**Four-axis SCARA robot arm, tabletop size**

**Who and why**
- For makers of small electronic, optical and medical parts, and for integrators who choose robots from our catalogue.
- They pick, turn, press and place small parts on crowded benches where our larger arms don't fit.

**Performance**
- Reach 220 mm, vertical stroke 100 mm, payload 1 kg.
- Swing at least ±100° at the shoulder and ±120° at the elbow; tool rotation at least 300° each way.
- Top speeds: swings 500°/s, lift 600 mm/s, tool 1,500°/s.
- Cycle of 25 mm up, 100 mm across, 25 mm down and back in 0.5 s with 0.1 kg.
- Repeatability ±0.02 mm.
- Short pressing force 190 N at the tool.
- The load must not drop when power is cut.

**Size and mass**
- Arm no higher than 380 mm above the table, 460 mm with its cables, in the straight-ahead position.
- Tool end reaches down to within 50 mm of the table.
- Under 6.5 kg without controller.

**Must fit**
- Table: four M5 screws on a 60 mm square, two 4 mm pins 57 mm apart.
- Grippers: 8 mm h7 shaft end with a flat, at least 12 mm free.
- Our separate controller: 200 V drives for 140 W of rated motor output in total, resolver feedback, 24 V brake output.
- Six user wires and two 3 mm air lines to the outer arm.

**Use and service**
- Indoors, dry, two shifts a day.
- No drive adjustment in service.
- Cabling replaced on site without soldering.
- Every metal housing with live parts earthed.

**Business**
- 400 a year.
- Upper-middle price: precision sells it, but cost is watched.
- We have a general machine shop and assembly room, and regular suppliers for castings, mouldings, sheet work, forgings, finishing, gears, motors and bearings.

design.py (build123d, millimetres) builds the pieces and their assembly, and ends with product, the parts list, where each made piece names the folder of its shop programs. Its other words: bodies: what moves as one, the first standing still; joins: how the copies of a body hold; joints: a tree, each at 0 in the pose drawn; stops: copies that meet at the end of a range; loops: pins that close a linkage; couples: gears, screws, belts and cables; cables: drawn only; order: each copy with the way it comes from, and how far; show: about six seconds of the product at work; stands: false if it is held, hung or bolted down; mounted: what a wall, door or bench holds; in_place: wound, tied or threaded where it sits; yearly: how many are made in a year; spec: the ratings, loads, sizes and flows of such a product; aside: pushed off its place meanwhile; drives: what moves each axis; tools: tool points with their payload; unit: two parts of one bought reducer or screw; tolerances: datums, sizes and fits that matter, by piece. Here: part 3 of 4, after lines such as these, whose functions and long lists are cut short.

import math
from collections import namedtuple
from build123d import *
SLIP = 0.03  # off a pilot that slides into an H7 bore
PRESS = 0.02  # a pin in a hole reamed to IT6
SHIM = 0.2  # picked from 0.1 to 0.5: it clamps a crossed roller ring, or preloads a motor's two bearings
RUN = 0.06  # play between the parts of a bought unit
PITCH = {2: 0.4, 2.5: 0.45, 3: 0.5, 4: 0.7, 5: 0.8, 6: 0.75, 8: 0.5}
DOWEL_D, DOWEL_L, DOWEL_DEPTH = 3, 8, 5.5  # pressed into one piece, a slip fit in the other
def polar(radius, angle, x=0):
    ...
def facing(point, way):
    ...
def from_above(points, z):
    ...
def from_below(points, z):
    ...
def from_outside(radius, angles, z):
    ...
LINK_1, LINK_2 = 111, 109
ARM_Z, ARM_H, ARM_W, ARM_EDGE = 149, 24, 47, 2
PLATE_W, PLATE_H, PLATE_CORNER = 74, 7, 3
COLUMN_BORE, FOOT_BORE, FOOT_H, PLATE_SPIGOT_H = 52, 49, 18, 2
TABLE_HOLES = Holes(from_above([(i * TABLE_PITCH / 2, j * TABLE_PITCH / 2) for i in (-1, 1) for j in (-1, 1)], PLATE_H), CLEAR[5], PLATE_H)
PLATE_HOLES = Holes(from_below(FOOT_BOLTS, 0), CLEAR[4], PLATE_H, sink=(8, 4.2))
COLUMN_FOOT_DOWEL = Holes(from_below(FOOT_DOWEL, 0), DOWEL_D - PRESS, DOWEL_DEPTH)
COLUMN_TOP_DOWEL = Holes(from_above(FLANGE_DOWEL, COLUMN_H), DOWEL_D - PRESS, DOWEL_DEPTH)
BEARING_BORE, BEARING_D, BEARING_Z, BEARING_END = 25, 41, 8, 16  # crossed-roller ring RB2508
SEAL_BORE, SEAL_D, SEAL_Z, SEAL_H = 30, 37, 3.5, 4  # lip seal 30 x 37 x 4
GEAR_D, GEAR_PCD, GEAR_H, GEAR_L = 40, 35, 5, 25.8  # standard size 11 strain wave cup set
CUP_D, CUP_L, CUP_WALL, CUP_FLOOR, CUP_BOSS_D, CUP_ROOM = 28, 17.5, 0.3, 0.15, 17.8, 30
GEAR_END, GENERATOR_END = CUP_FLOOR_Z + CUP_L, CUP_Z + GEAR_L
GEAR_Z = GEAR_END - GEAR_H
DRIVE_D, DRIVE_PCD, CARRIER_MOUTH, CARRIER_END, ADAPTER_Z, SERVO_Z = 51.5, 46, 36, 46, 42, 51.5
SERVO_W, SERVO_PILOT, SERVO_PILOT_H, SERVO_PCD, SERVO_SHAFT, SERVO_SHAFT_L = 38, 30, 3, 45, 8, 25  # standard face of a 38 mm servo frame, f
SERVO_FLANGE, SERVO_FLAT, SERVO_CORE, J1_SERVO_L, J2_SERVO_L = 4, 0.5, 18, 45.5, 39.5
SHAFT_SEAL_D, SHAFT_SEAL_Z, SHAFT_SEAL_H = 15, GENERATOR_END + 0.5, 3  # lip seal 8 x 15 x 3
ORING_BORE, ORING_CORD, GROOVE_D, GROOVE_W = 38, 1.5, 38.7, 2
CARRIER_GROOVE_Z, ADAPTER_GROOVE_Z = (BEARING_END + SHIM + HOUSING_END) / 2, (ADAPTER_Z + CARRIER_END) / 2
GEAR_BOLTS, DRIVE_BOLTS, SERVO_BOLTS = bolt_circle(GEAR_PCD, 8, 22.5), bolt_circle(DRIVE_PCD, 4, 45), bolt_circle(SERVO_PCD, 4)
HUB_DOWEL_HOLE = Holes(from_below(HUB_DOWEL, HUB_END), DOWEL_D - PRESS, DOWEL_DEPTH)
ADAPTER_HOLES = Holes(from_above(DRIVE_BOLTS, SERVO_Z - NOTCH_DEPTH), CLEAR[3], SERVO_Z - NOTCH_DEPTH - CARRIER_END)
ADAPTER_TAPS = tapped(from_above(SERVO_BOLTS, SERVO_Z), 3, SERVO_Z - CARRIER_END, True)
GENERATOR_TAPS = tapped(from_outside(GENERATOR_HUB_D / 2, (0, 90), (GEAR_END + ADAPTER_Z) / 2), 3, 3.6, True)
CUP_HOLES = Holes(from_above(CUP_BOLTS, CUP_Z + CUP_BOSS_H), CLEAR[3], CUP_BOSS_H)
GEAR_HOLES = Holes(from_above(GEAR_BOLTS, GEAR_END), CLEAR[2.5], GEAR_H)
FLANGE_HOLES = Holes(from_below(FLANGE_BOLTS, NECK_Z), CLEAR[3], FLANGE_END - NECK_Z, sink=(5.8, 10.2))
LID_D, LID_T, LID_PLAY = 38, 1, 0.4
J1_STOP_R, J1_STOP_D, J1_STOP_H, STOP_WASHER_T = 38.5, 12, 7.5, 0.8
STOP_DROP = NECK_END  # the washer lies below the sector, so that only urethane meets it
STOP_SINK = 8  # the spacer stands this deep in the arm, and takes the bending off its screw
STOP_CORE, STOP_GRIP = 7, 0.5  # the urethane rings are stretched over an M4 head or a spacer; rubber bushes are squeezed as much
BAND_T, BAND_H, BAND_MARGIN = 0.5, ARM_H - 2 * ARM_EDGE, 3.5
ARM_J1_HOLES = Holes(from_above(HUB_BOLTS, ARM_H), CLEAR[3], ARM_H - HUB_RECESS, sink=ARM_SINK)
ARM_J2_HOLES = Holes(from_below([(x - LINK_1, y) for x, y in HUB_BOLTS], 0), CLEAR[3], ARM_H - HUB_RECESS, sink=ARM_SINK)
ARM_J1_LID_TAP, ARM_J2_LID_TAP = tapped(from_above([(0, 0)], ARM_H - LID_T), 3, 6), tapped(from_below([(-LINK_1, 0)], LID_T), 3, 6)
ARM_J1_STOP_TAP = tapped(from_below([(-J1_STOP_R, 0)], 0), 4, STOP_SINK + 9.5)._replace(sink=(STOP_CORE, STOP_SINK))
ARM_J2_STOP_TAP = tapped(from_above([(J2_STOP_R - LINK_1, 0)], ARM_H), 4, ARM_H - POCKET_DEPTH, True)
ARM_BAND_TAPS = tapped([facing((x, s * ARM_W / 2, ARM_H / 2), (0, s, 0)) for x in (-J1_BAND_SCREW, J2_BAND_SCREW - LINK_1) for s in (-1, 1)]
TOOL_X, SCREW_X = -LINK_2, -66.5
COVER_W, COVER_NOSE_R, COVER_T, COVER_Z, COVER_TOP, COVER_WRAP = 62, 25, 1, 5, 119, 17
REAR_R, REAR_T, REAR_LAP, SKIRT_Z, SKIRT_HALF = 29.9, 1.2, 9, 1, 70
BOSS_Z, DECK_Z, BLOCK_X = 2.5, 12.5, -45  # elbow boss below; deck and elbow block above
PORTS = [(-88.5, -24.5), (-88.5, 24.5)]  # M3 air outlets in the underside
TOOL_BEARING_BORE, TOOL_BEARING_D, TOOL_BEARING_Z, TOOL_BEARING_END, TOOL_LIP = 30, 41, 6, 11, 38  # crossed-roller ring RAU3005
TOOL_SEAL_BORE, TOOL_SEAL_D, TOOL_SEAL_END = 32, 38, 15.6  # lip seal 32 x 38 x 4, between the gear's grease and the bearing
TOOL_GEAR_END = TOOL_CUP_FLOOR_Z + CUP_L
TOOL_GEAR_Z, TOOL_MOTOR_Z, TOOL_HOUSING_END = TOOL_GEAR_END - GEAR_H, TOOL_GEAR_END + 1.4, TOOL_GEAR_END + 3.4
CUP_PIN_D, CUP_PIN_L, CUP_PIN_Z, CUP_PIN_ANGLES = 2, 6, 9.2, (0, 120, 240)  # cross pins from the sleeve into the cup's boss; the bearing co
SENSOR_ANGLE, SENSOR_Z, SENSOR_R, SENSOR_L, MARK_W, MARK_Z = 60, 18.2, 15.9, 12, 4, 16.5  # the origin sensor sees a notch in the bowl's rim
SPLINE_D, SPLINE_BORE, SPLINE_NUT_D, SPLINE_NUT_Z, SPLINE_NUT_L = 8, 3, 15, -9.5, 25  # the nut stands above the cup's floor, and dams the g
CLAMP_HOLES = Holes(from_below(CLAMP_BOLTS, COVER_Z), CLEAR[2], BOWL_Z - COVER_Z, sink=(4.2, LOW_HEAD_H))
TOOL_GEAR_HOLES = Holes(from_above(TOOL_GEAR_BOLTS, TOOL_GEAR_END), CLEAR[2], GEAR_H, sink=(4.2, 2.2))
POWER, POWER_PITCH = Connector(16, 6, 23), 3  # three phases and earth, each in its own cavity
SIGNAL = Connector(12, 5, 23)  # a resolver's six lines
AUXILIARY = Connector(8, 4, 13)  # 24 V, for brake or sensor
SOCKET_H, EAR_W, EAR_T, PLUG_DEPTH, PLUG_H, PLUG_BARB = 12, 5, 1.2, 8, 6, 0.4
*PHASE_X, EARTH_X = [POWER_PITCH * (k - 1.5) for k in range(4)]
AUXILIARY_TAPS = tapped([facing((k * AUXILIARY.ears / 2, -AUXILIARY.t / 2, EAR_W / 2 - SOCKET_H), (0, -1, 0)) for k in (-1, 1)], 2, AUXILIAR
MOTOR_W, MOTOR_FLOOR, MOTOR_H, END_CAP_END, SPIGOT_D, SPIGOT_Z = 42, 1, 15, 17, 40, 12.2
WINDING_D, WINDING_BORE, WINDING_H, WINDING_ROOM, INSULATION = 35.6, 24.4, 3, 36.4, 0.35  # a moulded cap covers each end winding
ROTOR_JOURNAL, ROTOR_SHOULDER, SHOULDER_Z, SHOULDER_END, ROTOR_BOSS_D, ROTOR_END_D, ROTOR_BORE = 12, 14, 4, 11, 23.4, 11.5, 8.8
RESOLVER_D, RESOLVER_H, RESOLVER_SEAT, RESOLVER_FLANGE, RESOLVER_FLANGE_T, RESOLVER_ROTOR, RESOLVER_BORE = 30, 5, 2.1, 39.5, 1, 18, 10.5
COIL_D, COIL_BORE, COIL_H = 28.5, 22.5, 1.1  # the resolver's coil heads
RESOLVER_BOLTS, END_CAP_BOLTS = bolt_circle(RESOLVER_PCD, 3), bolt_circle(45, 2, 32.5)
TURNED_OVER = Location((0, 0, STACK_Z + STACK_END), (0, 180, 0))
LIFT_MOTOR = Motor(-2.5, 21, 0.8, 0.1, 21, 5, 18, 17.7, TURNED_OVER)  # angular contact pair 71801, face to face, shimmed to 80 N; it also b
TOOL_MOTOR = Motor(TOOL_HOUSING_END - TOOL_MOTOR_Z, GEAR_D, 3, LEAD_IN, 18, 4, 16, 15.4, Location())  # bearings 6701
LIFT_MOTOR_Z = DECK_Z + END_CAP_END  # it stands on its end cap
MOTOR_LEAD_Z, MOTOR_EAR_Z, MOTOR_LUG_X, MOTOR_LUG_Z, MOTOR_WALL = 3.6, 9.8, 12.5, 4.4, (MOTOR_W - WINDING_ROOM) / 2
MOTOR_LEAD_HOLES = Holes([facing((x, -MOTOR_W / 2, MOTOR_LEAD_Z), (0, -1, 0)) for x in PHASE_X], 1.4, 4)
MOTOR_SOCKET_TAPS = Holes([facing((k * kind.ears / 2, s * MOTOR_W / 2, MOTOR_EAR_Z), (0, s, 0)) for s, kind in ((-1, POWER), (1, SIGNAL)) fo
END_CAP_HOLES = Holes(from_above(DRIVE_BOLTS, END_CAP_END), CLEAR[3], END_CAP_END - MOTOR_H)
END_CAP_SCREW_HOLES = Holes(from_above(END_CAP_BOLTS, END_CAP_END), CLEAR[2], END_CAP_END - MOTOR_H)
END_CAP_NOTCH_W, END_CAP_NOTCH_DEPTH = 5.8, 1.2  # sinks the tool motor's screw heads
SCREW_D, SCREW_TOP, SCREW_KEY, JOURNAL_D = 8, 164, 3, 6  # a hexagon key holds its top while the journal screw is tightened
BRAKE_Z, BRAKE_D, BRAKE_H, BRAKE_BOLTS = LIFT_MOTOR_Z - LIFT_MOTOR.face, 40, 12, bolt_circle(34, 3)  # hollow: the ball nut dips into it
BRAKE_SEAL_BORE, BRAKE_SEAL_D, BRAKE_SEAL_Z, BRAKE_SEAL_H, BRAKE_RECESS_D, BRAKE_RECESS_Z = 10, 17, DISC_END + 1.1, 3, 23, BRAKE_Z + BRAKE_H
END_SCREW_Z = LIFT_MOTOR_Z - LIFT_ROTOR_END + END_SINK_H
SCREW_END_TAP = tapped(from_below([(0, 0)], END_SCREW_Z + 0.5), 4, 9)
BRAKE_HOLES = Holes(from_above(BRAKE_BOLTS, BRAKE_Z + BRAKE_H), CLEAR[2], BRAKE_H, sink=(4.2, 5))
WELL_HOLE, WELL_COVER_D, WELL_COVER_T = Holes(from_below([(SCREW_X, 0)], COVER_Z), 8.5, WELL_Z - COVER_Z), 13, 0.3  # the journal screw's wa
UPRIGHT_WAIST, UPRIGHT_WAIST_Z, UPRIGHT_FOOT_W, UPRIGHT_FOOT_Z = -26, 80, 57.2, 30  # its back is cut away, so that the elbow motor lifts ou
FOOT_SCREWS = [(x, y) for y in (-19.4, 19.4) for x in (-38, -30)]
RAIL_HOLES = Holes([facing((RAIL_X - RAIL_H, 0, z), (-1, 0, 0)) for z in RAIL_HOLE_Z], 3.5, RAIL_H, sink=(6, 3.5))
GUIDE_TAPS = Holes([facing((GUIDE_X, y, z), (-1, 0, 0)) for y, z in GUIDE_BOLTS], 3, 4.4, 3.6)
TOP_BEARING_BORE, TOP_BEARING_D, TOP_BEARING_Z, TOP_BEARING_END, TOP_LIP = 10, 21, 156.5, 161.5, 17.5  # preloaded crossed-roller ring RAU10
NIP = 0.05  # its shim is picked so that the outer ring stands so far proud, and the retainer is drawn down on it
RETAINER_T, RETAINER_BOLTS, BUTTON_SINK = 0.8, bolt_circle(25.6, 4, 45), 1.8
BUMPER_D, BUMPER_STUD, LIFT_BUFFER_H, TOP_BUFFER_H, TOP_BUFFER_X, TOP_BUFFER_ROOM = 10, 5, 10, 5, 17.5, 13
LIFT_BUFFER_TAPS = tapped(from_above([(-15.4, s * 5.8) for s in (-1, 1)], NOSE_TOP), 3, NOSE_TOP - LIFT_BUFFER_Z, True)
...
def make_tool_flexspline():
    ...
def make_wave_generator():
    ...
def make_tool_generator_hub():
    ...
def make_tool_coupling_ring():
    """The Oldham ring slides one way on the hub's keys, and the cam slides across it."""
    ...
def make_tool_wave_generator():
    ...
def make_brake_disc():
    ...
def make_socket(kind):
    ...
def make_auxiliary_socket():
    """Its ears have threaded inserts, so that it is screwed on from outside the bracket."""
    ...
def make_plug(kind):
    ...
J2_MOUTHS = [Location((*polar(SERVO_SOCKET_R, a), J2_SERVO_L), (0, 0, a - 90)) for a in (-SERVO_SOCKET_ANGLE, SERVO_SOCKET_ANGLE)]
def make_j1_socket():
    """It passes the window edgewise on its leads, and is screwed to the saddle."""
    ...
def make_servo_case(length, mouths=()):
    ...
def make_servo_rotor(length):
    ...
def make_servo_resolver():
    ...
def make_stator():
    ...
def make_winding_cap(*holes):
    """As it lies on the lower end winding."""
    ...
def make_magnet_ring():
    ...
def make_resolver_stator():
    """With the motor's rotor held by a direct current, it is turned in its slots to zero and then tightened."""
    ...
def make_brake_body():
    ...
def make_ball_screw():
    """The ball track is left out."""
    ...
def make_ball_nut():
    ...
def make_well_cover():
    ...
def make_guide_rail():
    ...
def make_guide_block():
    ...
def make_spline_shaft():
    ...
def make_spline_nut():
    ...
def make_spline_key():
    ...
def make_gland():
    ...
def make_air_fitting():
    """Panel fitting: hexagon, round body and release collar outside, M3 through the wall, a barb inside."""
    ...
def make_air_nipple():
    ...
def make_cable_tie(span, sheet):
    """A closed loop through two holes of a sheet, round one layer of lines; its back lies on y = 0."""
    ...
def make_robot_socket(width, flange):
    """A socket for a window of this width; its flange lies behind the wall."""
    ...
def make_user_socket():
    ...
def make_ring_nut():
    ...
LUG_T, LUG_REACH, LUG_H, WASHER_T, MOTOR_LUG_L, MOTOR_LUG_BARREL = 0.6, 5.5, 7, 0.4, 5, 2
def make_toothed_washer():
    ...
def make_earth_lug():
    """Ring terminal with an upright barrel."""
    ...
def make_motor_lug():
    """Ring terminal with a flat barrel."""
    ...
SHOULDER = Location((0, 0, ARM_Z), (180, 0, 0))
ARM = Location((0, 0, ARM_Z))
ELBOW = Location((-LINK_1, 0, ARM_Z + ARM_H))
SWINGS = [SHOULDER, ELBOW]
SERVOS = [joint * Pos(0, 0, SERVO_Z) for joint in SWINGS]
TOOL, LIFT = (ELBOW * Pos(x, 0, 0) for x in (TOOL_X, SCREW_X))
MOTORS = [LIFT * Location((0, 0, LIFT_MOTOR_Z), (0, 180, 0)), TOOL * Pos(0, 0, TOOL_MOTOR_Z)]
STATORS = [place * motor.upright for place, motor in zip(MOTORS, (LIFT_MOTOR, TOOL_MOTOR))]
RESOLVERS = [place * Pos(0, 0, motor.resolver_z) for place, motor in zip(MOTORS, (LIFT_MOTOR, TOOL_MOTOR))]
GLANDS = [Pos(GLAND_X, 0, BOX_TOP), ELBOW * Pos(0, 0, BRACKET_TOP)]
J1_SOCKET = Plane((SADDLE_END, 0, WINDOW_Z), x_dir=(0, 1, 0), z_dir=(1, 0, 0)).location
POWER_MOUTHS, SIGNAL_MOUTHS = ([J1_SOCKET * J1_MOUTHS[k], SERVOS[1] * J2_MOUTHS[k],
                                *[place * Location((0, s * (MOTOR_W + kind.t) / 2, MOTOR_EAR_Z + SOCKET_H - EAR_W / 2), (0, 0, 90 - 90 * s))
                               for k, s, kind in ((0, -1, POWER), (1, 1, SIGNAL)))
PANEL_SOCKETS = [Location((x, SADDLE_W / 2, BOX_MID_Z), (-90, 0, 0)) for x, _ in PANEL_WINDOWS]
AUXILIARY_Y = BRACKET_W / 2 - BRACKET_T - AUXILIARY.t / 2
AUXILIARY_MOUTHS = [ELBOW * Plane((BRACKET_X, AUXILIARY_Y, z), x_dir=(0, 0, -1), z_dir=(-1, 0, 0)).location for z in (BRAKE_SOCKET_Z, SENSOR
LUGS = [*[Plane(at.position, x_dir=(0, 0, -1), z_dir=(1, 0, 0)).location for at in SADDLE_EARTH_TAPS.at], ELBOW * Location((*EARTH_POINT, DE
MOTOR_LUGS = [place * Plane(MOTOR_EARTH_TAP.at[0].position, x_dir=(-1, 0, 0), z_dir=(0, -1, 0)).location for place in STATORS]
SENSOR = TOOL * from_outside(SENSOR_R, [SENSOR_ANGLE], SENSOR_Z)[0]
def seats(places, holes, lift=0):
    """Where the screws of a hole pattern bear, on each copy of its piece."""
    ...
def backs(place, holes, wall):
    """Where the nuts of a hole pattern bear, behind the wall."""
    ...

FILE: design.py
USER_NUTS = [ELBOW * facing((USER_X, BRACKET_W / 2, USER_Z), (0, 1, 0)), BOX_USER_HOLE.at[0]]
USER_SOCKETS = [at * Pos(0, 0, -t) for at, t in zip(USER_NUTS, (BRACKET_T, BOX_T))]
# lid, box, front cover and rear cover
BONDING_SPOTS = seats([Location()], SADDLE_MID_TAPS, BOX_T) + [ELBOW * at * Pos(0, 0, t) for at, t in zip(FRAME_BONDING_TAPS.at, (COVER_T, REAR_T))]


if __name__ == "__main__":
    origin = Location()
    m2x3, m2x4, m2x6, m2x10, m25x10 = (make_cap_screw(d, n) for d, n in ((2, 3), (2, 4), (2, 6), (2, 10), (2.5, 10)))
    m3x6, m3x8, m3x10, m3x12, m3x20, m3x25, m3x35, m3x40 = (make_cap_screw(3, n) for n in (6, 8, 10, 12, 20, 25, 35, 40))
    m4x8, m4x10, table_screw = make_cap_screw(4, 8), make_cap_screw(4, 10), make_cap_screw(5, PLATE_H)
    pan2x4, button25x6, button3x4, button3x5, button3x6 = (make_button_screw(d, n) for d, n in ((2, 4), (2.5, 6), (3, 4), (3, 5), (3, 6)))
    set3x3, set25x3, low2x4, low2x6 = make_set_screw(3, 3), make_set_screw(2.5, 3), make_low_head_screw(4), make_low_head_screw(6)
    output_hub, seal_ring, gear_carrier, motor_adapter, arm_lid = make_output_hub(), make_seal_ring(), make_gear_carrier(), make_motor_adapter(), make_arm_lid()
    output_inner, output_outer = bearing_rings(BEARING_BORE, BEARING_D, BEARING_Z, BEARING_END, rollers=True)
    tool_inner, tool_outer = bearing_rings(TOOL_BEARING_BORE, TOOL_BEARING_D, TOOL_BEARING_Z, TOOL_BEARING_END, rollers=True)
    top_inner, top_outer = bearing_rings(TOP_BEARING_BORE, TOP_BEARING_D, TOP_BEARING_Z, TOP_BEARING_END, rollers=True)
    (thrust_inner, thrust_outer), (rotor_inner, rotor_outer) = (bearing_rings(ROTOR_JOURNAL, motor.bearing_d, 0, motor.bearing_h) for motor in (LIFT_MOTOR, TOOL_MOTOR))
    thrust_bearings, rotor_bearings = ([place * Pos(0, 0, z) for z in (SHOULDER_Z - motor.bearing_h, SHOULDER_END)] for place, motor in zip(MOTORS, (LIFT_MOTOR, TOOL_MOTOR)))
    output_seal, shaft_seal, o_ring = make_lip_seal(SEAL_BORE, SEAL_D, SEAL_H), make_lip_seal(SERVO_SHAFT, SHAFT_SEAL_D, SHAFT_SEAL_H), make_o_ring()
    flexspline, circular_spline, wave_generator = make_flexspline(), ring(GEAR_D - SLIP, CUP_D + RUN, GEAR_Z, GEAR_END, GEAR_HOLES), make_wave_generator()
    dowel, cup_pin, servo_resolver = turned(0, [(DOWEL_D, DOWEL_L)]), turned(0, [(CUP_PIN_D, CUP_PIN_L)]), make_servo_resolver()
    stator, magnets, resolver_stator, resolver_rotor = make_stator(), make_magnet_ring(), make_resolver_stator(), tube(RESOLVER_ROTOR, RESOLVER_BORE, RESOLVER_H - COIL_H - 0.4)
    winding_cap, lead_cap, lead_sleeve = make_winding_cap(), make_winding_cap(MOTOR_LEAD_HOLES._replace(d=1)), tube(MOTOR_LEAD_HOLES.d + 0.1, 1, MOTOR_WALL)
    power_socket, signal_socket, auxiliary_socket = make_socket(POWER), make_socket(SIGNAL), make_auxiliary_socket()
    power_plug, signal_plug, auxiliary_plug = map(make_plug, (POWER, SIGNAL, AUXILIARY))
    lug, motor_lug, washer, user_socket, ring_nut = make_earth_lug(), make_motor_lug(), make_toothed_washer(), make_user_socket(), make_ring_nut()
    gland, gland_nut, cable_guard, guard_tie = make_gland(), make_nut(GLAND_THREAD, 24, GLAND_NUT_H), make_cable_guard(), make_cable_tie(GUARD_TIE_SPAN, GUARD_T)
    lift_buffer, top_buffer = (turned(-BUMPER_STUD, [(3, 0), (BUMPER_D, height)]) for height in (LIFT_BUFFER_H, TOP_BUFFER_H))
    air_fitting, blanking_plug, air_nipple = make_air_fitting(), turned(0.5, [(AIR_TUBE + PRESS, FITTING_H + 0.5), (4.6, BLANKING_H)]), make_air_nipple()
    output_shim, clinch_nut, fitting_nut, cable_tie = make_shim(BEARING_D, CARRIER_MOUTH), make_clinch_nut(), make_nut(3, 5.5, 1.5), make_cable_tie(TIE_Z[1] - TIE_Z[0], BRACKET_T)

    assembly = Compound(children=[
        origin * make_base_plate(),  # Base plate-1
        Pos(0, 0, PLATE_H) * make_column(),  # Column-1
        SHOULDER * make_top_flange(),  # Top flange-1
        *[at * table_screw for at in seats([origin], TABLE_HOLES)],  # Table screw
        *[at * m4x10 for at in seats([origin], PLATE_HOLES)],  # Plate screw
        *[at * m3x10 for at in seats([SHOULDER], FLANGE_HOLES)],  # Flange screw
        *[at * dowel for hole in (COLUMN_FOOT_DOWEL, COLUMN_TOP_DOWEL) for at in seats([Pos(0, 0, PLATE_H)], hole, -DOWEL_L / 2)],  # Column dowel

        *[at * output_hub for at in SWINGS],  # Output hub
        *[at * seal_ring for at in SWINGS],  # Seal ring
        *[at * output_inner for at in SWINGS],  # Output bearing inner ring
        *[at * output_outer for at in SWINGS],  # Output bearing outer ring
        *[at * Pos(0, 0, SEAL_Z) * output_seal for at in SWINGS],  # Output seal
        *[at * Pos(0, 0, BEARING_END) * output_shim for at in SWINGS],  # Output bearing shim
        *[at * gear_carrier for at in SWINGS],  # Gear carrier
        *[at * Pos(0, 0, z) * o_ring for at in SWINGS for z in (CARRIER_GROOVE_Z, ADAPTER_GROOVE_Z)],  # O-ring
        *[at * flexspline for at in SWINGS],  # Flexspline
        *[at * circular_spline for at in SWINGS],  # Circular spline
        *[at * wave_generator for at in SWINGS],  # Wave generator
        *[at * motor_adapter for at in SWINGS],  # Motor adapter
        *[at * Location((0, 0, SHAFT_SEAL_Z + SHAFT_SEAL_H), (180, 0, 0)) * shaft_seal for at in SWINGS],  # Shaft seal
        *[at * dowel for at in seats(SWINGS, HUB_DOWEL_HOLE, -DOWEL_L / 2)],  # Hub dowel
        *[at * m3x8 for at in seats(SWINGS, CUP_HOLES)],  # Flexspline screw
        *[at * m25x10 for at in seats(SWINGS, GEAR_HOLES)],  # Gear screw
        *[at * set3x3 for at in seats(SWINGS, GENERATOR_TAPS, -SERVO_FLAT)],  # Hub set screw
        *[at * m3x35 for at in seats(SWINGS, ADAPTER_HOLES)],  # Adapter screw
        *[at * m3x8 for at in seats(SWINGS, ADAPTER_TAPS, SERVO_FLANGE)],  # Servo screw
        SERVOS[0] * make_servo_case(J1_SERVO_L),  # J1 servo stator-1
        SERVOS[0] * make_servo_rotor(J1_SERVO_L),  # J1 servo rotor-1
        SERVOS[0] * Pos(0, 0, J1_SERVO_L) * servo_resolver,  # J1 resolver-1
        J1_SOCKET * make_j1_socket(),  # J1 socket-1
        SERVOS[1] * make_servo_case(J2_SERVO_L, J2_MOUTHS),  # J2 servo stator-1
        SERVOS[1] * make_servo_rotor(J2_SERVO_L),  # J2 servo rotor-1
        SERVOS[1] * Pos(0, 0, J2_SERVO_L) * servo_resolver,  # J2 resolver-1

        ARM * make_first_arm(),  # First arm-1
        *[at * m3x12 for at in seats([ARM], ARM_J1_HOLES) + seats([ARM], ARM_J2_HOLES)],  # Hub screw
        *[at * arm_lid for at in seats([ARM], ARM_J1_LID_TAP) + seats([ARM], ARM_J2_LID_TAP)],  # Arm lid
        *[at * button3x6 for at in seats([ARM], ARM_J1_LID_TAP, LID_T) + seats([ARM], ARM_J2_LID_TAP, LID_T)],  # Lid screw
        ARM * Pos(0, 0, ARM_H / 2) * make_shoulder_band(),  # Shoulder band-1
        ARM * Location((-LINK_1, 0, ARM_H / 2), (0, 0, 180)) * make_elbow_band(),  # Elbow band-1
        *[at * pan2x4 for at in seats([ARM], ARM_BAND_TAPS, BAND_T)],  # Band screw
        seats([ARM], ARM_J1_STOP_TAP)[0] * tube(STOP_CORE - SLIP, 4.2, STOP_SINK + STOP_DROP),  # Stop spacer-1
        ARM * ARM_J1_STOP_TAP.at[0] * make_shoulder_buffer(),  # Shoulder buffer-1
        seats([ARM], ARM_J1_STOP_TAP, STOP_SINK + STOP_DROP)[0] * tube(9, 4.3, STOP_WASHER_T),  # Stop washer-1
        seats([ARM], ARM_J1_STOP_TAP, STOP_SINK + STOP_DROP + STOP_WASHER_T)[0] * make_button_screw(4, 25),  # Shoulder stop screw-1
        ARM * ARM_J2_STOP_TAP.at[0] * m4x8,  # Elbow stop screw-1
        ARM * ARM_J2_STOP_TAP.at[0] * make_elbow_buffer(),  # Elbow buffer-1

        ELBOW * make_second_arm(),  # Second arm-1
        TOOL * tool_inner,  # Tool bearing inner ring-1
        TOOL * tool_outer,  # Tool bearing outer ring-1
        TOOL * Pos(0, 0, TOOL_BEARING_END) * make_shim(TOOL_BEARING_D, TOOL_LIP),  # Tool bearing shim-1
        TOOL * make_spline_sleeve(),  # Spline sleeve-1
        TOOL * make_bearing_clamp(),  # Bearing clamp-1
        *[at * low2x4 for at in seats([TOOL], CLAMP_HOLES)],  # Clamp screw
        TOOL * make_spline_nut(),  # Spline nut-1
        TOOL * make_spline_shaft(),  # Spline shaft-1
        TOOL * make_spline_key(),  # Spline key-1
        *[TOOL * at * cup_pin for at in from_outside(SPLINE_NUT_D / 2 + 0.1, CUP_PIN_ANGLES, CUP_PIN_Z)],  # Cup pin
        SENSOR * turned(0, [(3, SENSOR_L)]),  # Origin sensor-1
        TOOL * make_tool_gear_housing(),  # Tool gear housing-1
        TOOL * Pos(0, 0, TOOL_SEAL_END - SEAL_H) * make_lip_seal(TOOL_SEAL_BORE, TOOL_SEAL_D, SEAL_H),  # Tool seal-1
        TOOL * make_tool_flexspline(),  # Tool flexspline-1
        TOOL * ring(GEAR_D - SLIP, CUP_D + RUN, TOOL_GEAR_Z, TOOL_GEAR_END, TOOL_GEAR_HOLES),  # Tool circular spline-1
        TOOL * make_tool_generator_hub(),  # Tool generator hub-1
        TOOL * make_tool_coupling_ring(),  # Tool coupling ring-1
        TOOL * make_tool_wave_generator(),  # Tool wave generator-1
        *[at * m2x6 for at in seats([TOOL], TOOL_GEAR_HOLES)],  # Tool gear screw
        TOOL * Pos(0, 0, COLLAR_Z) * make_shaft_collar(),  # Shaft collar-1
        *[at * set25x3 for at in seats([TOOL * Pos(0, 0, COLLAR_Z)], COLLAR_TAPS)],  # Collar screw
        TOOL * Pos(0, 0, COLLAR_Z + COLLAR_H) * make_shaft_buffer(),  # Shaft buffer-1

        MOTORS[0] * make_lift_motor_housing(),  # Lift motor housing-1
        MOTORS[0] * make_lift_end_cap(),  # Lift end cap-1
        MOTORS[0] * make_lift_rotor_shaft(),  # Lift rotor shaft-1
        *[at * thrust_inner for at in thrust_bearings],  # Thrust bearing inner ring
        *[at * thrust_outer for at in thrust_bearings],  # Thrust bearing outer ring
        thrust_bearings[1] * Pos(0, 0, LIFT_MOTOR.bearing_h) * make_shim(LIFT_MOTOR.bearing_d, LIFT_MOTOR.lip),  # Thrust bearing shim-1
        *[LIFT * at * m3x25 for at in from_above(DRIVE_BOLTS, BRAKE_Z)],  # Lift motor screw
        MOTORS[1] * make_motor_housing(),  # Motor housing-1
        MOTORS[1] * make_motor_end_cap(),  # Motor end cap-1
        MOTORS[1] * make_tool_rotor_shaft(),  # Tool rotor shaft-1
        *[at * rotor_inner for at in rotor_bearings],  # Rotor bearing inner ring
        *[at * rotor_outer for at in rotor_bearings],  # Rotor bearing outer ring
        rotor_bearings[1] * Pos(0, 0, TOOL_MOTOR.bearing_h) * make_shim(TOOL_MOTOR.bearing_d, TOOL_MOTOR.lip),  # Rotor bearing shim-1
        *[at * m3x40 for at in seats(MOTORS[1:], END_CAP_HOLES, -END_CAP_NOTCH_DEPTH)],  # Tool motor screw
        *[at * m2x6 for at in seats(MOTORS, END_CAP_SCREW_HOLES)],  # End cap screw
        *[at * stator for at in STATORS],  # Motor stator
        *[at * lead_cap for at in STATORS],  # Winding lead cap
        *[at * TURNED_OVER * winding_cap for at in STATORS],  # Winding cap
        *[at * magnets for at in MOTORS],  # Motor rotor

        *[at * lead_sleeve for at in seats(STATORS, MOTOR_LEAD_HOLES, -MOTOR_WALL)],  # Lead sleeve
        *[at * resolver_stator for at in RESOLVERS],  # Resolver stator
        *[at * Pos(0, 0, COIL_H) * resolver_rotor for at in RESOLVERS],  # Resolver rotor
        *[place * at * pan2x4 for place in RESOLVERS for at in from_above(RESOLVER_BOLTS, RESOLVER_SEAT + RESOLVER_FLANGE_T)],  # Resolver screw
        *[at * motor_lug for at in MOTOR_LUGS],  # Motor earth terminal
        *[at * Pos(0, 0, LUG_T) * m2x3 for at in MOTOR_LUGS],  # Motor earth screw
        *[at * power_socket for at in POWER_MOUTHS[2:]],  # Motor socket
        *[at * signal_socket for at in SIGNAL_MOUTHS[2:]],  # Signal socket
        *[at * auxiliary_socket for at in AUXILIARY_MOUTHS],  # Auxiliary socket
        *[at * low2x6 for at in seats(AUXILIARY_MOUTHS, AUXILIARY_TAPS, BRACKET_T)],  # Auxiliary screw
        *[at * m2x4 for at in seats(STATORS, MOTOR_SOCKET_TAPS, EAR_T) + seats([origin], SADDLE_SOCKET_TAPS, EAR_T)],  # Socket screw
        *[at * power_plug for at in POWER_MOUTHS],  # Motor plug
        *[at * signal_plug for at in SIGNAL_MOUTHS],  # Signal plug
        *[at * auxiliary_plug for at in AUXILIARY_MOUTHS],  # Auxiliary plug

        LIFT * make_brake_body(),  # Brake body-1
        LIFT * make_brake_disc(),  # Brake disc-1
        *[at * m2x10 for at in seats([LIFT], BRAKE_HOLES)],  # Brake screw
        LIFT * make_seal_cup(),  # Seal cup-1
        LIFT * Pos(0, 0, BRAKE_SEAL_Z) * make_lip_seal(BRAKE_SEAL_BORE, BRAKE_SEAL_D, BRAKE_SEAL_H),  # Brake seal-1
        LIFT * make_ball_screw(),  # Ball screw-1
        LIFT * Location((0, 0, END_SCREW_Z), (180, 0, 0)) * make_button_screw(4, 8),  # Journal screw-1
        ELBOW * WELL_HOLE.at[0] * make_well_cover(),  # Well cover-1
        LIFT * make_ball_nut(),  # Ball nut-1
        *[at * button25x6 for at in seats([LIFT], BALL_NUT_HOLES)],  # Nut flange screw
        LIFT * make_lift_carriage(),  # Lift carriage-1
        *[at * button3x5 for at in seats([LIFT], LEG_HOLES)],  # Carriage screw
        *[at * lift_buffer for at in backs(LIFT, LIFT_BUFFER_TAPS, LIFT_BUFFER_TAPS.depth)],  # Lift buffer
        LIFT * TOP_BUFFER_TAP.at[0] * top_buffer,  # Top buffer-1
        TOOL * Pos(0, 0, TOP_BEARING_Z - SHIM) * make_shim(TOP_BEARING_D, TOP_LIP + 0.5),  # Shaft bearing shim-1
        TOOL * top_inner,  # Shaft bearing inner ring-1
        TOOL * top_outer,  # Shaft bearing outer ring-1
        TOOL * make_shaft_bush(),  # Shaft bush-1
        TOOL * make_shaft_nut(),  # Shaft nut-1
        TOOL * Pos(0, 0, TOP_BEARING_END) * make_bearing_retainer(),  # Bearing retainer-1
        *[at * low2x4 for at in seats([LIFT], RETAINER_TAPS, NIP + RETAINER_T)],  # Retainer screw
        ELBOW * make_guide_upright(),  # Guide upright-1
        *[at * m3x20 for at in seats([ELBOW], FRAME_UPRIGHT_HOLES)],  # Upright screw
        ELBOW * make_guide_rail(),  # Guide rail-1
        ELBOW * make_guide_block(),  # Guide block-1
        *[at * m3x8 for at in seats([ELBOW], RAIL_HOLES)],  # Rail screw
        *[ELBOW * Location((0, 0, GUARD_Z), (turn, 0, 0)) * cable_guard for turn in (0, 180)],  # Cable guard
        *[at * low2x6 for at in seats([ELBOW], UPRIGHT_GUARD_TAPS, GUARD_T)],  # Guard screw
        *[ELBOW * Location((GUARD_TIE_X, s * GUARD_Y, GUARD_Z - GUARD_TIE_SPAN / 2), (0, 0, 90 + 90 * s)) * guard_tie for s in (1, -1)],  # Guard tie

        ELBOW * make_harness_bracket(),  # Harness bracket-1
        ELBOW * make_harness_stay(),  # Harness stay-1
        *[ELBOW * at * m3x8 for at in from_above(FOOT_SCREWS, UPRIGHT_FOOT_Z + BRACKET_T)],  # Bracket screw
        *[ELBOW * Location((TIE_X, s * BRACKET_W / 2, TIE_Z[0]), (0, 0, 90 - 90 * s)) * cable_tie for s in (1, -1)],  # Cable tie
        *[at * user_socket for at in USER_SOCKETS],  # User socket
        *[at * ring_nut for at in USER_NUTS],  # Ring nut
        *[ELBOW * at * air_nipple for at in from_above(PORTS, DECK_Z)],  # Air nipple
        *[ELBOW * at * button3x4 for at in from_below(PORTS, COVER_Z)],  # Port screw
        ELBOW * make_rear_cover(),  # Rear cover-1
        ELBOW * make_front_cover(),  # Front cover-1
        *[at * clinch_nut for at in backs(ELBOW, NOSE_HOLE, COVER_T) + backs(ELBOW, SEAM_NUT_HOLES, REAR_T + 0.06)],  # Clinch nut
        ELBOW * make_cap(),  # Cap-1
        *[at * pan2x4 for at in seats([ELBOW], SEAM_HOLES)],  # Seam screw
        *[at * button25x6 for at in seats([ELBOW], SKIRT_HOLES) + seats([ELBOW], FRAME_COVER_TAPS, COVER_T)],  # Cover screw
        ELBOW * CAP_HOLES.at[0] * make_button_screw(2, 5),  # Cap front screw-1
        ELBOW * CAP_HOLES.at[1] * make_button_screw(2, 8),  # Cap side screw-1

        origin * make_box_saddle(),  # Box saddle-1
        *[at * m4x10 for at in seats([origin], SADDLE_HOLES)],  # Saddle screw
        origin * make_junction_box(),  # Junction box-1
        Location((0, -SADDLE_W / 2, 0), (90, 0, 0)) * make_box_lid(),  # Box lid-1
        *[at * button25x6 for at in seats([origin], SADDLE_SIDE_TAPS, BOX_T) + seats(PANEL_SOCKETS, PANEL_TAPS, BOX_T)],  # Box screw
        *[at * Pos(0, 0, WASHER_T) * button3x6 for at in BONDING_SPOTS],  # Bonding screw
        PANEL_SOCKETS[1] * make_robot_socket(PANEL_WINDOWS[1][1], PANEL_POWER_FLANGE),  # Robot cable socket-1
        PANEL_SOCKETS[0] * make_robot_socket(PANEL_WINDOWS[0][1], PANEL_SIGNAL_FLANGE),  # Robot signal socket-1
        *[at * air_fitting for at in FITTING_TAPS.at],  # Air fitting
        *[at * fitting_nut for at in backs(origin, FITTING_TAPS, BOX_T)],  # Fitting nut
        *[at * blanking_plug for at in FITTING_TAPS.at],  # Blanking plug
        *[at * gland for at in GLANDS],  # Conduit gland
        *[at * Location((0, 0, -t - GLAND_NUT_H), (0, 0, 30)) * gland_nut for at, t in zip(GLANDS, (BOX_T, 2 * BRACKET_T))],  # Gland nut
        *[at * lug for at in LUGS],  # Earth terminal
        *[at * washer for at in [place * Pos(0, 0, LUG_T) for place in LUGS] + BONDING_SPOTS],  # Toothed washer
        *[at * Pos(0, 0, LUG_T + WASHER_T) * m3x6 for at in LUGS],  # Earth screw
    ])


# ---------------------------------------------------------------- harness
def route(body, place, corners, d):
    """A cable's way along straight runs, with each corner rounded to a little over three diameters."""
    points = [(place * Pos(p)).position for p in corners]
    ways = [(b - a).normalized() for a, b in zip(points, points[1:])]
    stations = [(points[0], ways[0])]
    for corner, before, after in zip(points[1:], ways, ways[1:]):
        reach = 3.08 * d * math.tan(math.radians(before.get_angle(after)) / 2)
        stations += [(corner - before * reach, before), (corner + after * reach, after)]
    return [[body, list(p), list(way)] for p, way in [*stations, (points[-1], ways[-1])]]


def along_conduit(inward=0, across=0):
    return [[body, [x + polar(inward, heading + 90)[0], across, z + polar(inward, heading + 90)[1]], [polar(1, heading)[0], 0, polar(1, heading)[1]]] for body, x, z, heading in CONDUIT]


def cable(name, d, colour, through):
    return {"name": name, "d": d, "finish": f"{colour} plastic", "through": through}


def lead(name, place, corners, d=LEAD, colour="grey"):
    return cable(name, d, colour, route("second arm", place, corners, d))


def long_cable(name, d, colour, seat, in_box, in_arm):
    """From the junction box through the conduit, at its own seat in the bundle, into the second arm; a bare height is a corner plumb under a gland."""
    inward, across = seat
    start, end = ([(x, across, p) if isinstance(p, (int, float)) else p for p in corners] for x, corners in ((GLAND_X - inward, [*in_box, BOX_TOP]), (inward, [BRACKET_TOP, *in_arm])))
    return cable(name, d, colour, route("base", Location(), start, d) + along_conduit(inward, across) + route("second arm", ELBOW, end, d))


def tail(mouth, run=0, place=ELBOW):
    """Where a cable leaves its plug, or lies so far straight behind it."""
    return (place.inverse() * mouth * Pos(0, 0, PLUG_H + run)).position


def into(mouth, run, place=ELBOW):
    return [tail(mouth, run, place), tail(mouth, 0, place)]


def contact(x, z):
    """A place on the back of the robot cables' sockets."""
    return x, SADDLE_W / 2 - PANEL_DEPTH, z


def base_cables():
    """J1's links in the box and its slack leads in the column, and the base's earth."""
    table, loop_z, lug = Location(), PLATE_H + PLATE_SPIGOT_H + MOTOR_CABLE, (LUGS[1] * Pos(LUG_REACH, 0, LUG_H)).position
    ways = [("J1 power", MOTOR_CABLE, "orange", [contact(57.5, 33.5), *into(POWER_MOUTHS[0], 6.5, table)]),
            ("J1 resolver", THIN_CABLE, "grey", [contact(46, 40), *into(SIGNAL_MOUTHS[0], 8.5, table)]),
            ("base earth", EARTH_WIRE, "green-yellow", [contact(62.5, 50.5), (64.5, -18.5, 59.5), lug + (8, 0, 0), lug])]
    for kind, colour, mouth, y in (("power", "orange", POWER_MOUTHS[0], -J1_LEAD_Y), ("resolver", "grey", SIGNAL_MOUTHS[0], J1_LEAD_Y)):
        socket = tail(mouth, -PLUG_H - SOCKET_H, table)
        ways.append((f"J1 {kind} lead", MOTOR_CABLE, colour,
                     [(J1_LEAD_X, y, ARM_Z - SERVO_Z - J1_SERVO_L), (J1_LEAD_X, y, loop_z), (J1_RISER_X, y, loop_z), (J1_RISER_X, y, socket.Z), socket + (0, y, 0)]))
    return [cable(name, d, colour, route("base", table, corners, d)) for name, d, colour, corners in ways]


def conduit_cables():
    """Power runs down the near side of the second arm, signals down the far side."""
    box_lug, deck_lug = ((place * lug * Pos(LUG_REACH, 0, LUG_H)).position for place, lug in ((Location(), LUGS[0]), (ELBOW.inverse(), LUGS[2])))
    leg_y, guard_y, cables = BRACKET_W / 2 - BRACKET_T - TIE_ROOM / 2, GUARD_Y + GUARD_T + TIE_ROOM / 2, []
    for s, kind, colour, mouths, starts in ((-1, "power", "orange", POWER_MOUTHS, [(57.5, 49.5, 45.5), (58, 37, 45), (58.5, 45.5, 33.5)]),
                                            (1, "resolver", "grey", SIGNAL_MOUTHS, [(39, 53.5, 45.5), (46, 50.5, 54), (46, 43, 44.5)])):
        ways = [(18, [116.5, *into(mouths[1], 5.5)]),
                (54, [116, (1, 23.5 * s, 98.5), (TIE_X, leg_y * s, 95), *into(mouths[2], 34)]),
                (162, [112, (-16, 24 * s, 105), (TIE_X, leg_y * s, 102), (GUARD_TIE_X, guard_y * s, 84.5), *into(mouths[3], 11.5)])]
        cables += [long_cable(f"J{n} {kind}", MOTOR_CABLE, colour, polar(BUNDLE_R, s * angle), [contact(x, z), corner], way) for n, (x, z, corner), (angle, way) in zip((2, 3, 4), starts, ways)]
    for s, z, port, x, bends in ((-1, FITTING_Z[0], PORTS[0], 50, [63.5]), (1, FITTING_Z[1], PORTS[1], 50.5, [(53.5, -2.5, 43), 54])):
        cables.append(long_cable("air tube", AIR_TUBE, "white", polar(BUNDLE_R, 90 * s), [(BOX_END - FITTING_THREAD_L, FITTING_Y, z), (x, FITTING_Y, z), *bends],
                                 [114, (-9, 23 * s, 103), (TIE_X, leg_y * s, 98.5), (GUARD_TIE_X, guard_y * s, 80.5), (*port, 72), (*port, DECK_Z + 7 - BARB_L)]))
    for name, mouth, across, in_box, in_arm, x, z in (("brake", AUXILIARY_MOUTHS[0], -1, [contact(43, 44.5), 54], [113.5, (-12.5, 4, 107), (-17, 10.5, 92.5)], -21.5, 80),
                                                      ("origin sensor", AUXILIARY_MOUTHS[1], 1, [contact(39, 45), 55.5], [120, (-6, 3.5, 107.5), (-12, 9.5, 107)], -24, 83.5)):
        socket = tail(mouth, -PLUG_H - SOCKET_H)
        cables.append(long_cable(f"{name} cable", THIN_CABLE, "black", (0, across), in_box, [*in_arm, (x, AUXILIARY_Y, z), (x, AUXILIARY_Y, socket.Z), socket]))
    arm_user, box_user = ((place * Pos(0, 0, 2 - USER_L)).position + (0, 0, USER_D / 2) for place in (ELBOW.inverse() * USER_SOCKETS[0], USER_SOCKETS[1]))
    return cables + [
        long_cable("user wires", USER_CABLE, "grey", polar(BUNDLE_R, 126), [box_user, (59.5, 6.5, 50.5), 59], [115, (-9.5, 19.5, 97.5), arm_user]),
        long_cable("arm earth", EARTH_WIRE, "green-yellow", polar(BUNDLE_R, -126), [box_lug, box_lug + (4.5, 0, 0), (59, -21.5, 37), 45.5],
                   [113.5, (-12, -24.5, 90.5), (TIE_X, -leg_y, 91), (deck_lug.X, deck_lug.Y, 79), deck_lug])]


def short_leads():
    """From the frameless motors, their resolvers, the brake and the sensor to their connectors."""
    side, lug_y, coil_z, (brake, sensor) = (MOTOR_W + SIGNAL.t) / 2, -(MOTOR_W + MOTOR_LUG_BARREL) / 2, RESOLVER_H - 1, AUXILIARY_MOUTHS
    lift_z, tool_z = LIFT_MOTOR_Z - LIFT_MOTOR.resolver_z - coil_z, TOOL_MOTOR.resolver_z + coil_z
    row, wire_end, turn_z = -(MOTOR_W + POWER.t) / 2, MOTOR_EAR_Z - EAR_W / 2, TOOL_MOTOR.face + 0.9
    return [
        *[lead(f"phase {phase}", place, [(x, -math.sqrt(WINDING_D ** 2 / 4 - x ** 2), MOTOR_LEAD_Z), (x, row, MOTOR_LEAD_Z), (x, row, wire_end)], PHASE_WIRE, colour)
          for place in STATORS for x, phase, colour in zip(PHASE_X, "UVW", ("red", "white", "black"))],
        *[lead("motor earth", place, [(MOTOR_LUG_X - MOTOR_LUG_L, lug_y, MOTOR_LUG_Z), (EARTH_X, row, MOTOR_LUG_Z), (EARTH_X, row, wire_end)], PHASE_WIRE, "green-yellow") for place in STATORS],
        lead("J3 resolver leads", LIFT, [(0, COIL_D / 2, lift_z), (0, side, lift_z), tail(SIGNAL_MOUTHS[2], -PLUG_H - SOCKET_H, LIFT)]),
        lead("J4 resolver leads", MOTORS[1], [(*polar(COIL_D / 2, 50), tool_z), (9, side + 2, tool_z), (9, side + 2, turn_z), (0, side, turn_z), (0, side, wire_end)]),
        lead("brake leads", ELBOW, [(*polar(BRAKE_D / 2 + out, 70, SCREW_X), 41) for out in (0, 5.5)] + into(brake, 9)),
        lead("origin sensor leads", ELBOW, [(*polar(SENSOR_R + SENSOR_L + out, SENSOR_ANGLE, TOOL_X), SENSOR_Z) for out in (0, 4.5)] + [(-84, 28, 30), (-60, 28, 68), *into(sensor, 5)])]


def harness():
    """The conduit has no corrugations, the sockets' contacts are left out, and each cable ends on its socket's body."""
    return [cable("corrugated conduit", CONDUIT_D, "black", along_conduit()), *base_cables(), *conduit_cables(), *short_leads()]


# ---------------------------------------------------------------- parts list and order of assembly
ALUMINIUM, SHEET_ALUMINIUM, SHAFT_STEEL, SHEET_STEEL = "aluminium 6061-T6", "aluminium 5052-H32", "steel C45", "steel DC01"
WHITE, BLACK_ANODISED, AMBER = "#eef0f2 paint", "black anodised", "#b8691c plastic"
UP, DOWN, NEAR, FAR, FRONT, REAR = [0, 0, 1], [0, 0, -1], [0, -1, 0], [0, 1, 0], [-1, 0, 0], [1, 0, 0]
SWING_GEAR = "strain wave reducer component set, size 11, 40 x 25.8, 50:1, Oldham coupling bored 8"
TOOL_GEAR = "strain wave reducer component set, size 11, 30:1, hollow to order: tubular boss 17.8 x 15, Oldham coupling bored 11.5"
OUTPUT_BEARING, TOOL_BEARING, TOP_BEARING = (f"preloaded crossed roller bearing {size}" for size in ("RB2508 25x41x8", "RAU3005 30x41x5", "RAU1005 10x21x5"))
THRUST_BEARING, ROTOR_BEARING = "angular contact ball bearing 71801 12x21x5", "sealed ball bearing 6701 12x18x4"
J1_SERVO, J2_SERVO = (f"AC servo motor 200 V {watts} W with resolver, 38 mm frame, {ends}" for watts, ends in ((50, "leads to a flanged socket"), (30, "two sockets")))
FRAMELESS, RESOLVER = "frameless AC servo motor 200 V 30 W, 38 x 12, wound for 9000 rpm", "pancake resolver 7 V 10 kHz, 30 x 5"
BRAKE, BALL_SCREW = "hollow spring-applied brake 24 V 5 W 0.06 Nm, 40 x 12", "ground ball screw 8 x 8 with flanged nut, end machined"
BALL_SPLINE, LINEAR_GUIDE = "hollow ball spline 8 with sealed nut and retained balls, ends machined", "linear guide MGN9H, light preload, rail 145"
FITTING = "push-in air fitting for 3 mm tube, M3 with barb"


def made(material, finish, *names, **more):
    return {name: {"folder": name.lower().replace(" ", "_"), "material": material, "finish": finish, **more} for name in names}


def bought(name, grams, finish="steel", **more):
    return {"bought": name, "grams": grams, "finish": finish, **more}


def standard(size, finish, *names):
    return {name: {"bought": size, "finish": finish} for name in names}


def thread(male, d, pitch, z0, z1):
    return {"male": male, "d": d, "pitch": pitch, "from": [0, 0, z0], "to": [0, 0, z1]}


def threads_of(holes):
    return [{"male": False, "d": holes.d, "pitch": PITCH[holes.d], "from": list(at.position), "to": list((at * Pos(0, 0, -holes.thread)).position)} for at in holes.at]


def fits(*bands):
    """Round seats (diameter, z, ISO band) that are held closer than the rest of their piece."""
    return {"features": [{"at": [0, d / 2, z], "size": band} for d, z, band in bands]}


def some(name, count, block=0):
    """The names of one block of so many copies."""
    return [f"{name}-{block * count + k + 1}" for k in range(count)]


def nth(number, *names):
    return [f"{name}-{number}" for name in names]


def put(what, way=None, travel=30):
    return {"put": [what] if isinstance(what, str) else what, **({"from": list(way), "travel": travel} if way else {})}


def group(name, way, travel, *steps):
    """Steps that are done aside, and the step that brings the result in."""
    return [{"group": name, "steps": list(steps)}, put(f"@{name}", way, travel)]


def radial(angle):
    return [*polar(1, angle), 0]


def plugs(n):
    return nth(n, "Motor plug", "Signal plug")


def bond(n):
    return [f"Toothed washer-{len(LUGS) + n}", f"Bonding screw-{n}"]


def bond_steps(n, way):
    return [put(copy, way) for copy in bond(n)]


def gland_steps(n, sideways):
    """Gland and nut ride on the loom as it slides into the keyhole."""
    return [{"put": [f"{name}-{n}"], "path": [[0, 0, lift], [sideways, 0, 0]]} for name, lift in (("Conduit gland", GLAND_THREAD_L + 1), ("Gland nut", 1 - GLAND_THREAD_L))]


def rings(bearing, n=1):
    return nth(n, f"{bearing} inner ring", f"{bearing} outer ring")


def swing_fixed(n):
    return [*nth(n, "Output bearing outer ring", "Output bearing shim", "Output seal", "Gear carrier", "Circular spline", "Motor adapter", "Shaft seal"), f"J{n} servo stator-1", f"J{n} resolver-1",
            *some("O-ring", 2, n - 1), *some("Gear screw", 8, n - 1), *some("Adapter screw", 4, n - 1), *some("Servo screw", 4, n - 1), *plugs(n)]


def swing_output(n):
    return [*nth(n, "Output hub", "Seal ring", "Output bearing inner ring", "Flexspline", "Hub dowel"), *some("Flexspline screw", 6, n - 1), *some("Hub screw", 6, n - 1)]


def swing_rotor(n):
    return [f"J{n} servo rotor-1", f"Wave generator-{n}", *some("Hub set screw", 2, n - 1)]


def swing_joins(n, housing, socket):
    return [[f"Output seal-{n}", housing, "press"], [*nth(n, "Shaft seal", "Motor adapter"), "press"], [*nth(n, "Hub dowel", "Output hub"), "press"],
            *[[plug, socket, "snap"] for plug in plugs(n)]]


def swing_steps(n, back, out, side):
    """Builds a swing joint into its housing; back is the motor's side, out the first arm's."""
    return [put(f"Output seal-{n}", back),
            *group(f"J{n} output", back, 40, put(f"Output hub-{n}"), put(f"Hub dowel-{n}", out), put(rings("Output bearing", n), out),
                   put(f"Seal ring-{n}", out), put(f"Flexspline-{n}", back), put(some("Flexspline screw", 6, n - 1), back)),
            put(f"Output bearing shim-{n}", back), *group(f"J{n} carrier", back, 40, put(f"Gear carrier-{n}"), put(f"O-ring-{2 * n - 1}", out)),
            put(f"Circular spline-{n}", back), put(some("Gear screw", 8, n - 1), back),
            *group(f"J{n} motor", back, 40, put(f"Motor adapter-{n}"), put(f"O-ring-{2 * n}", out), put(f"Shaft seal-{n}", out),
                   put([f"J{n} servo stator-1", f"J{n} servo rotor-1", f"J{n} resolver-1"], back), put(some("Servo screw", 4, n - 1), back, 70),
                   put(f"Wave generator-{n}", out), put(f"Hub set screw-{2 * n - 1}", REAR), put(f"Hub set screw-{2 * n}", side)),
            put(some("Adapter screw", 4, n - 1), back, 100)]


def motor_fixed(n, bearing):
    return [*nth(n, "Motor stator", "Winding lead cap", "Winding cap", "Resolver stator", "Motor earth terminal", "Motor earth screw", "Motor socket", "Signal socket"), *some("Lead sleeve", 3, n - 1),
            f"{bearing} shim-1", *some(f"{bearing} outer ring", 2), *some("End cap screw", 2, n - 1), *some("Resolver screw", 3, n - 1), *some("Socket screw", 4, n - 1), *plugs(n + 2)]


def motor_rotor(n, bearing):
    return [*nth(n, "Motor rotor", "Resolver rotor"), *some(f"{bearing} inner ring", 2)]


def motor_joins(n, housing, cap, shaft, bearing):
    return [[f"Motor stator-{n}", housing, "glue"], [*nth(n, "Winding lead cap", "Motor stator"), "glue"], [*nth(n, "Winding cap", "Motor stator"), "glue"],
            [f"Motor rotor-{n}", shaft, "glue"], [f"Resolver rotor-{n}", shaft, "glue"], [cap, housing, "press"],
            *[[sleeve, housing, "press"] for sleeve in some("Lead sleeve", 3, n - 1)], *[[inner, shaft, "press"] for inner in some(f"{bearing} inner ring", 2)],
            *[[plug, socket, "snap"] for plug, socket in zip(plugs(n + 2), nth(n, "Motor socket", "Signal socket"))]]


def motor_steps(n, housing, cap, shaft, bearing, back, out):
    """Builds a frameless motor, which is wired, phased and tested before it goes on the arm; back is the resolver's side."""
    return [put(housing), *group(f"J{n + 2} winding", back, 30, put(f"Motor stator-{n}"), put(f"Winding lead cap-{n}", DOWN), put(f"Winding cap-{n}", UP)), put(some("Lead sleeve", 3, n - 1), NEAR),
            *group(f"J{n + 2} rotor set", back, 30, put(shaft), put(f"Motor rotor-{n}", back), put(rings(bearing, 1), out), put(rings(bearing, 2), back)),
            put(f"{bearing} shim-1", back), put(cap, back), put(some("End cap screw", 2, n - 1), back),
            put(nth(n, "Resolver rotor", "Resolver stator"), back), put(some("Resolver screw", 3, n - 1), back), put(f"Motor earth terminal-{n}", NEAR), put(f"Motor earth screw-{n}", NEAR),
            put(f"Motor socket-{n}", NEAR), put(some("Socket screw", 2, 2 * n - 2), NEAR), put(f"Signal socket-{n}", FAR), put(some("Socket screw", 2, 2 * n - 1), FAR)]


LIFT_PIECES = (1, "Lift motor housing-1", "Lift end cap-1", "Lift rotor shaft-1", "Thrust bearing")
TOOL_PIECES = (2, "Motor housing-1", "Motor end cap-1", "Tool rotor shaft-1", "Rotor bearing")
TOOL_GENERATOR = nth(1, "Tool generator hub", "Tool coupling ring", "Tool wave generator")


def axis(name, kind, on, moves, place, *limits):
    return {"name": name, "type": kind, "on": on, "moves": moves, "at": list(place.position), "axis": UP, **({"range": list(limits)} if limits else {})}


product = {
    "name": "Four-axis SCARA robot arm, 220 mm reach",
    "yearly": 400,
    "pieces": {
        **made("mild steel S235", "blackened steel", "Base plate"),
        **made("structural steel S355", "satin chrome", "Column"),
        **made(ALUMINIUM, BLACK_ANODISED, "Top flange", "Second arm"),
        **made(ALUMINIUM, "aluminium", "First arm", "Arm lid", "Gear carrier", "Motor adapter", "Tool gear housing", "Motor housing", "Motor end cap", "Lift motor housing", "Lift end cap", "Seal cup", "Guide upright", "Box saddle"),
        **made(SHEET_ALUMINIUM, "aluminium", "Cable guard"),
        **made(SHAFT_STEEL, "blackened steel", "Output hub", "Seal ring", "Lift carriage"),
        **made(SHAFT_STEEL, "steel", "Lift rotor shaft", "Tool rotor shaft", "Spline sleeve", "Shaft bush"),
        **made(SHAFT_STEEL, "steel", "Shaft nut", threads=[thread(False, JOURNAL_D, PITCH[JOURNAL_D], SHAFT_NUT_Z, SHAFT_TOP)]),
        **made("stainless steel 303", "stainless steel", "Bearing clamp", "Shaft collar"),
        **made("stainless steel 304", "polished stainless steel", "Shoulder band", "Elbow band"),
        **made("stainless steel 304", "stainless steel", "Bearing retainer"),
        **made(SHEET_STEEL, WHITE, "Front cover", "Rear cover", "Junction box", "Box lid"),
        **made(SHEET_STEEL, "zinc steel", "Harness bracket", "Harness stay"),
        **made("ABS", "#d5d8f0 plastic", "Cap"),
        **made("TPU", AMBER, "Shoulder buffer", "Shaft buffer"),
        **made("TPU", "black plastic", "Elbow buffer"),

        "J1 servo stator": bought(J1_SERVO, 290, "black paint"), "J1 servo rotor": bought(J1_SERVO, 70), "J1 resolver": bought(J1_SERVO, 40, "aluminium"),
        "J1 socket": bought("keyed flanged socket, 4-pole 600 V 5 A and 6-pole signal", 3, "white plastic", material="PA6"),
        "J2 servo stator": bought(J2_SERVO, 230, "black paint"), "J2 servo rotor": bought(J2_SERVO, 60), "J2 resolver": bought(J2_SERVO, 40, "aluminium"),
        "Flexspline": bought(SWING_GEAR, 8), "Circular spline": bought(SWING_GEAR, 22), "Wave generator": bought(SWING_GEAR, 28, threads=threads_of(GENERATOR_TAPS)),
        "Tool flexspline": bought(TOOL_GEAR, 7), "Tool circular spline": bought(TOOL_GEAR, 22),
        "Tool wave generator": bought(TOOL_GEAR, 14), "Tool coupling ring": bought(TOOL_GEAR, 4), "Tool generator hub": bought(TOOL_GEAR, 7),
        "Output bearing inner ring": bought(OUTPUT_BEARING, 22), "Output bearing outer ring": bought(OUTPUT_BEARING, 28),
        "Tool bearing inner ring": bought(TOOL_BEARING, 10), "Tool bearing outer ring": bought(TOOL_BEARING, 11),
        "Thrust bearing inner ring": bought(THRUST_BEARING, 3), "Thrust bearing outer ring": bought(THRUST_BEARING, 3),
        "Rotor bearing inner ring": bought(ROTOR_BEARING, 1.4), "Rotor bearing outer ring": bought(ROTOR_BEARING, 1.7),
        "Shaft bearing inner ring": bought(TOP_BEARING, 4), "Shaft bearing outer ring": bought(TOP_BEARING, 5),
        "Motor stator": bought(FRAMELESS, 46, "copper"), "Motor rotor": bought(FRAMELESS, 8),
        "Winding cap": bought("insulating cap for a 38 mm stator, 3 kV", 0.5, "white plastic"), "Winding lead cap": bought("insulating cap with lead outlet for a 38 mm stator, 3 kV", 0.5, "white plastic"),
        "Resolver stator": bought(RESOLVER, 16, "copper"), "Resolver rotor": bought(RESOLVER, 4),
        "Brake body": bought(BRAKE, 70, "blackened steel"), "Brake disc": bought(BRAKE, 2.5),
        "Ball screw": bought(BALL_SCREW, 55, threads=threads_of(SCREW_END_TAP)), "Ball nut": bought(BALL_SCREW, 35),

        "Spline shaft": bought(BALL_SPLINE, 62, "chrome", threads=[thread(True, JOURNAL_D, PITCH[JOURNAL_D], SHAFT_NUT_Z - 1, SHAFT_TOP)]),
        "Spline nut": bought(BALL_SPLINE, 22, "chrome"),
        "Guide rail": bought(LINEAR_GUIDE, 55), "Guide block": bought(LINEAR_GUIDE, 26, threads=threads_of(GUIDE_TAPS)),
        **{name: bought(f"urethane bumper {BUMPER_D} x {height}, {shore} Shore A, with steel M3 stud", grams, AMBER, material="TPU", threads=[thread(True, 3, PITCH[3], 0, -BUMPER_STUD)])
           for name, height, shore, grams in (("Lift buffer", LIFT_BUFFER_H, 90, 1.5), ("Top buffer", TOP_BUFFER_H, 85, 1))},
        "Tool seal": bought("lip seal 32x38x4", 3, "black rubber", material="rubber NBR"), "Brake seal": bought("lip seal 10x17x3", 1, "black rubber", material="rubber NBR"),
        "Output seal": bought("lip seal 30x37x4", 3, "black rubber", material="rubber NBR"), "Shaft seal": bought("lip seal 8x15x3", 1, "black rubber", material="rubber NBR"),
        "O-ring": {"bought": f"ORING {ORING_BORE}x{ORING_CORD}", "material": "rubber NBR"},
        "Origin sensor": bought("inductive proximity sensor M3 x 12, range 1 mm, 24 V 10 mA", 0.5, threads=[thread(True, 3, PITCH[3], SENSOR_L, 0)]),
        **{f"{name} {part}": bought(f"keyed latching {part}, {rating}", 1, "white plastic", material="PA6")
           for name, rating in (("Motor", "4-pole, 3 mm pitch, 600 V 5 A"), ("Signal", "6-pole 50 V 1 A")) for part in ("socket", "plug")},
        "Auxiliary socket": bought("keyed latching socket, 3-pole 50 V 1 A, M2 inserts", 1.3, "white plastic", material="PA6", threads=threads_of(AUXILIARY_TAPS)),
        "Auxiliary plug": bought("keyed latching plug, 3-pole 50 V 1 A", 1, "white plastic", material="PA6"),
        "Robot cable socket": bought("keyed latching panel socket, 16-pole, 3 mm pitch, 600 V 5 A, rear mounting, M2.5 inserts", 8, "black plastic", threads=threads_of(PANEL_TAPS)),
        "Robot signal socket": bought("high-density D-sub socket, 26-pole 60 V 2 A, with slide latch, rear mounting, M2.5 inserts", 10, "nickel", threads=threads_of(PANEL_TAPS)),
        "Motor earth terminal": bought("ring terminal M2", 0.2, "brass"),
        **{name: bought(f"ultra-low head screw M2 x {length}", 0.05 + 0.02 * length, "blackened steel", threads=[thread(True, 2, PITCH[2], 0, -length)])
           for name, length in (("Clamp screw", 4), ("Retainer screw", 4), ("Guard screw", 6), ("Auxiliary screw", 6))},
        "User socket": bought("M8 snap-in panel socket, 6-pole 30 V 1.5 A, rear mounting", 3, threads=[thread(True, USER_D, PITCH[USER_D], 0, USER_THREAD_L)]),
        "Ring nut": bought("slotted ring nut M8 x 0.5", 0.3, "nickel", threads=[thread(False, USER_D, PITCH[USER_D], 0, USER_NUT_H)]),
        "Well cover": bought("self-adhesive cover disc 13", 0.05, "black plastic", material="PVC"),
        "Earth terminal": bought("ring terminal M3, upright", 0.7, "brass"),
        "Conduit gland": bought("swivel conduit gland M20 x 1.5 with cable strain relief", 12, "black plastic", material="PA6", threads=[thread(True, GLAND_THREAD, 1.5, 0, -GLAND_THREAD_L)]),
        "Gland nut": bought("gland locknut M20 x 1.5", 5, "brass", threads=[thread(False, GLAND_THREAD, 1.5, 0, GLAND_NUT_H)]),
        "Air fitting": bought(FITTING, 1.4, "nickel", threads=[thread(True, 3, PITCH[3], 0, -FITTING_THREAD_L)]),
        "Blanking plug": bought("blanking plug for a 3 mm push-in fitting", 0.15, "black plastic", material="PA6"),
        "Air nipple": bought("barb fitting M3 for 3 mm tube", 0.6, "brass", threads=[thread(True, 3, PITCH[3], 0, -3)]),
        "Table screw": bought("M5 socket cap screw, length to suit the table", 3, "blackened steel"),  # drawn only down to the table's face
        "Clinch nut": bought("miniature self-clinching nut M2", 0.2, threads=[thread(False, 2, PITCH[2], CLINCH_H, -CLINCH_SHANK)]),
        "Toothed washer": bought("toothed lock washer DIN 6798 A 3.2", 0.05, "zinc steel"),
        "Stop spacer": bought("steel spacer 7 x 4.2 x 16", 3),
        "Spline key": bought("parallel key 2.5 x 2.5 x 6, round ends", 0.3),
        "Output bearing shim": bought("shim ring 36 x 41", 0.5), "Tool bearing shim": bought("shim ring 38 x 41", 0.3),
        "Rotor bearing shim": bought("shim ring 16 x 18", 0.1), **{name: bought("shim ring 18 x 21", 0.1) for name in ("Thrust bearing shim", "Shaft bearing shim")},
        "Lead sleeve": bought("silicone sleeve 1 x 1.5", 0.01, "white rubber", material="silicone"),
        **{name: bought("cable tie 2.5 x 100, trimmed", 0.3, "white plastic", material="PA6", flexible=True) for name in ("Cable tie", "Guard tie")},
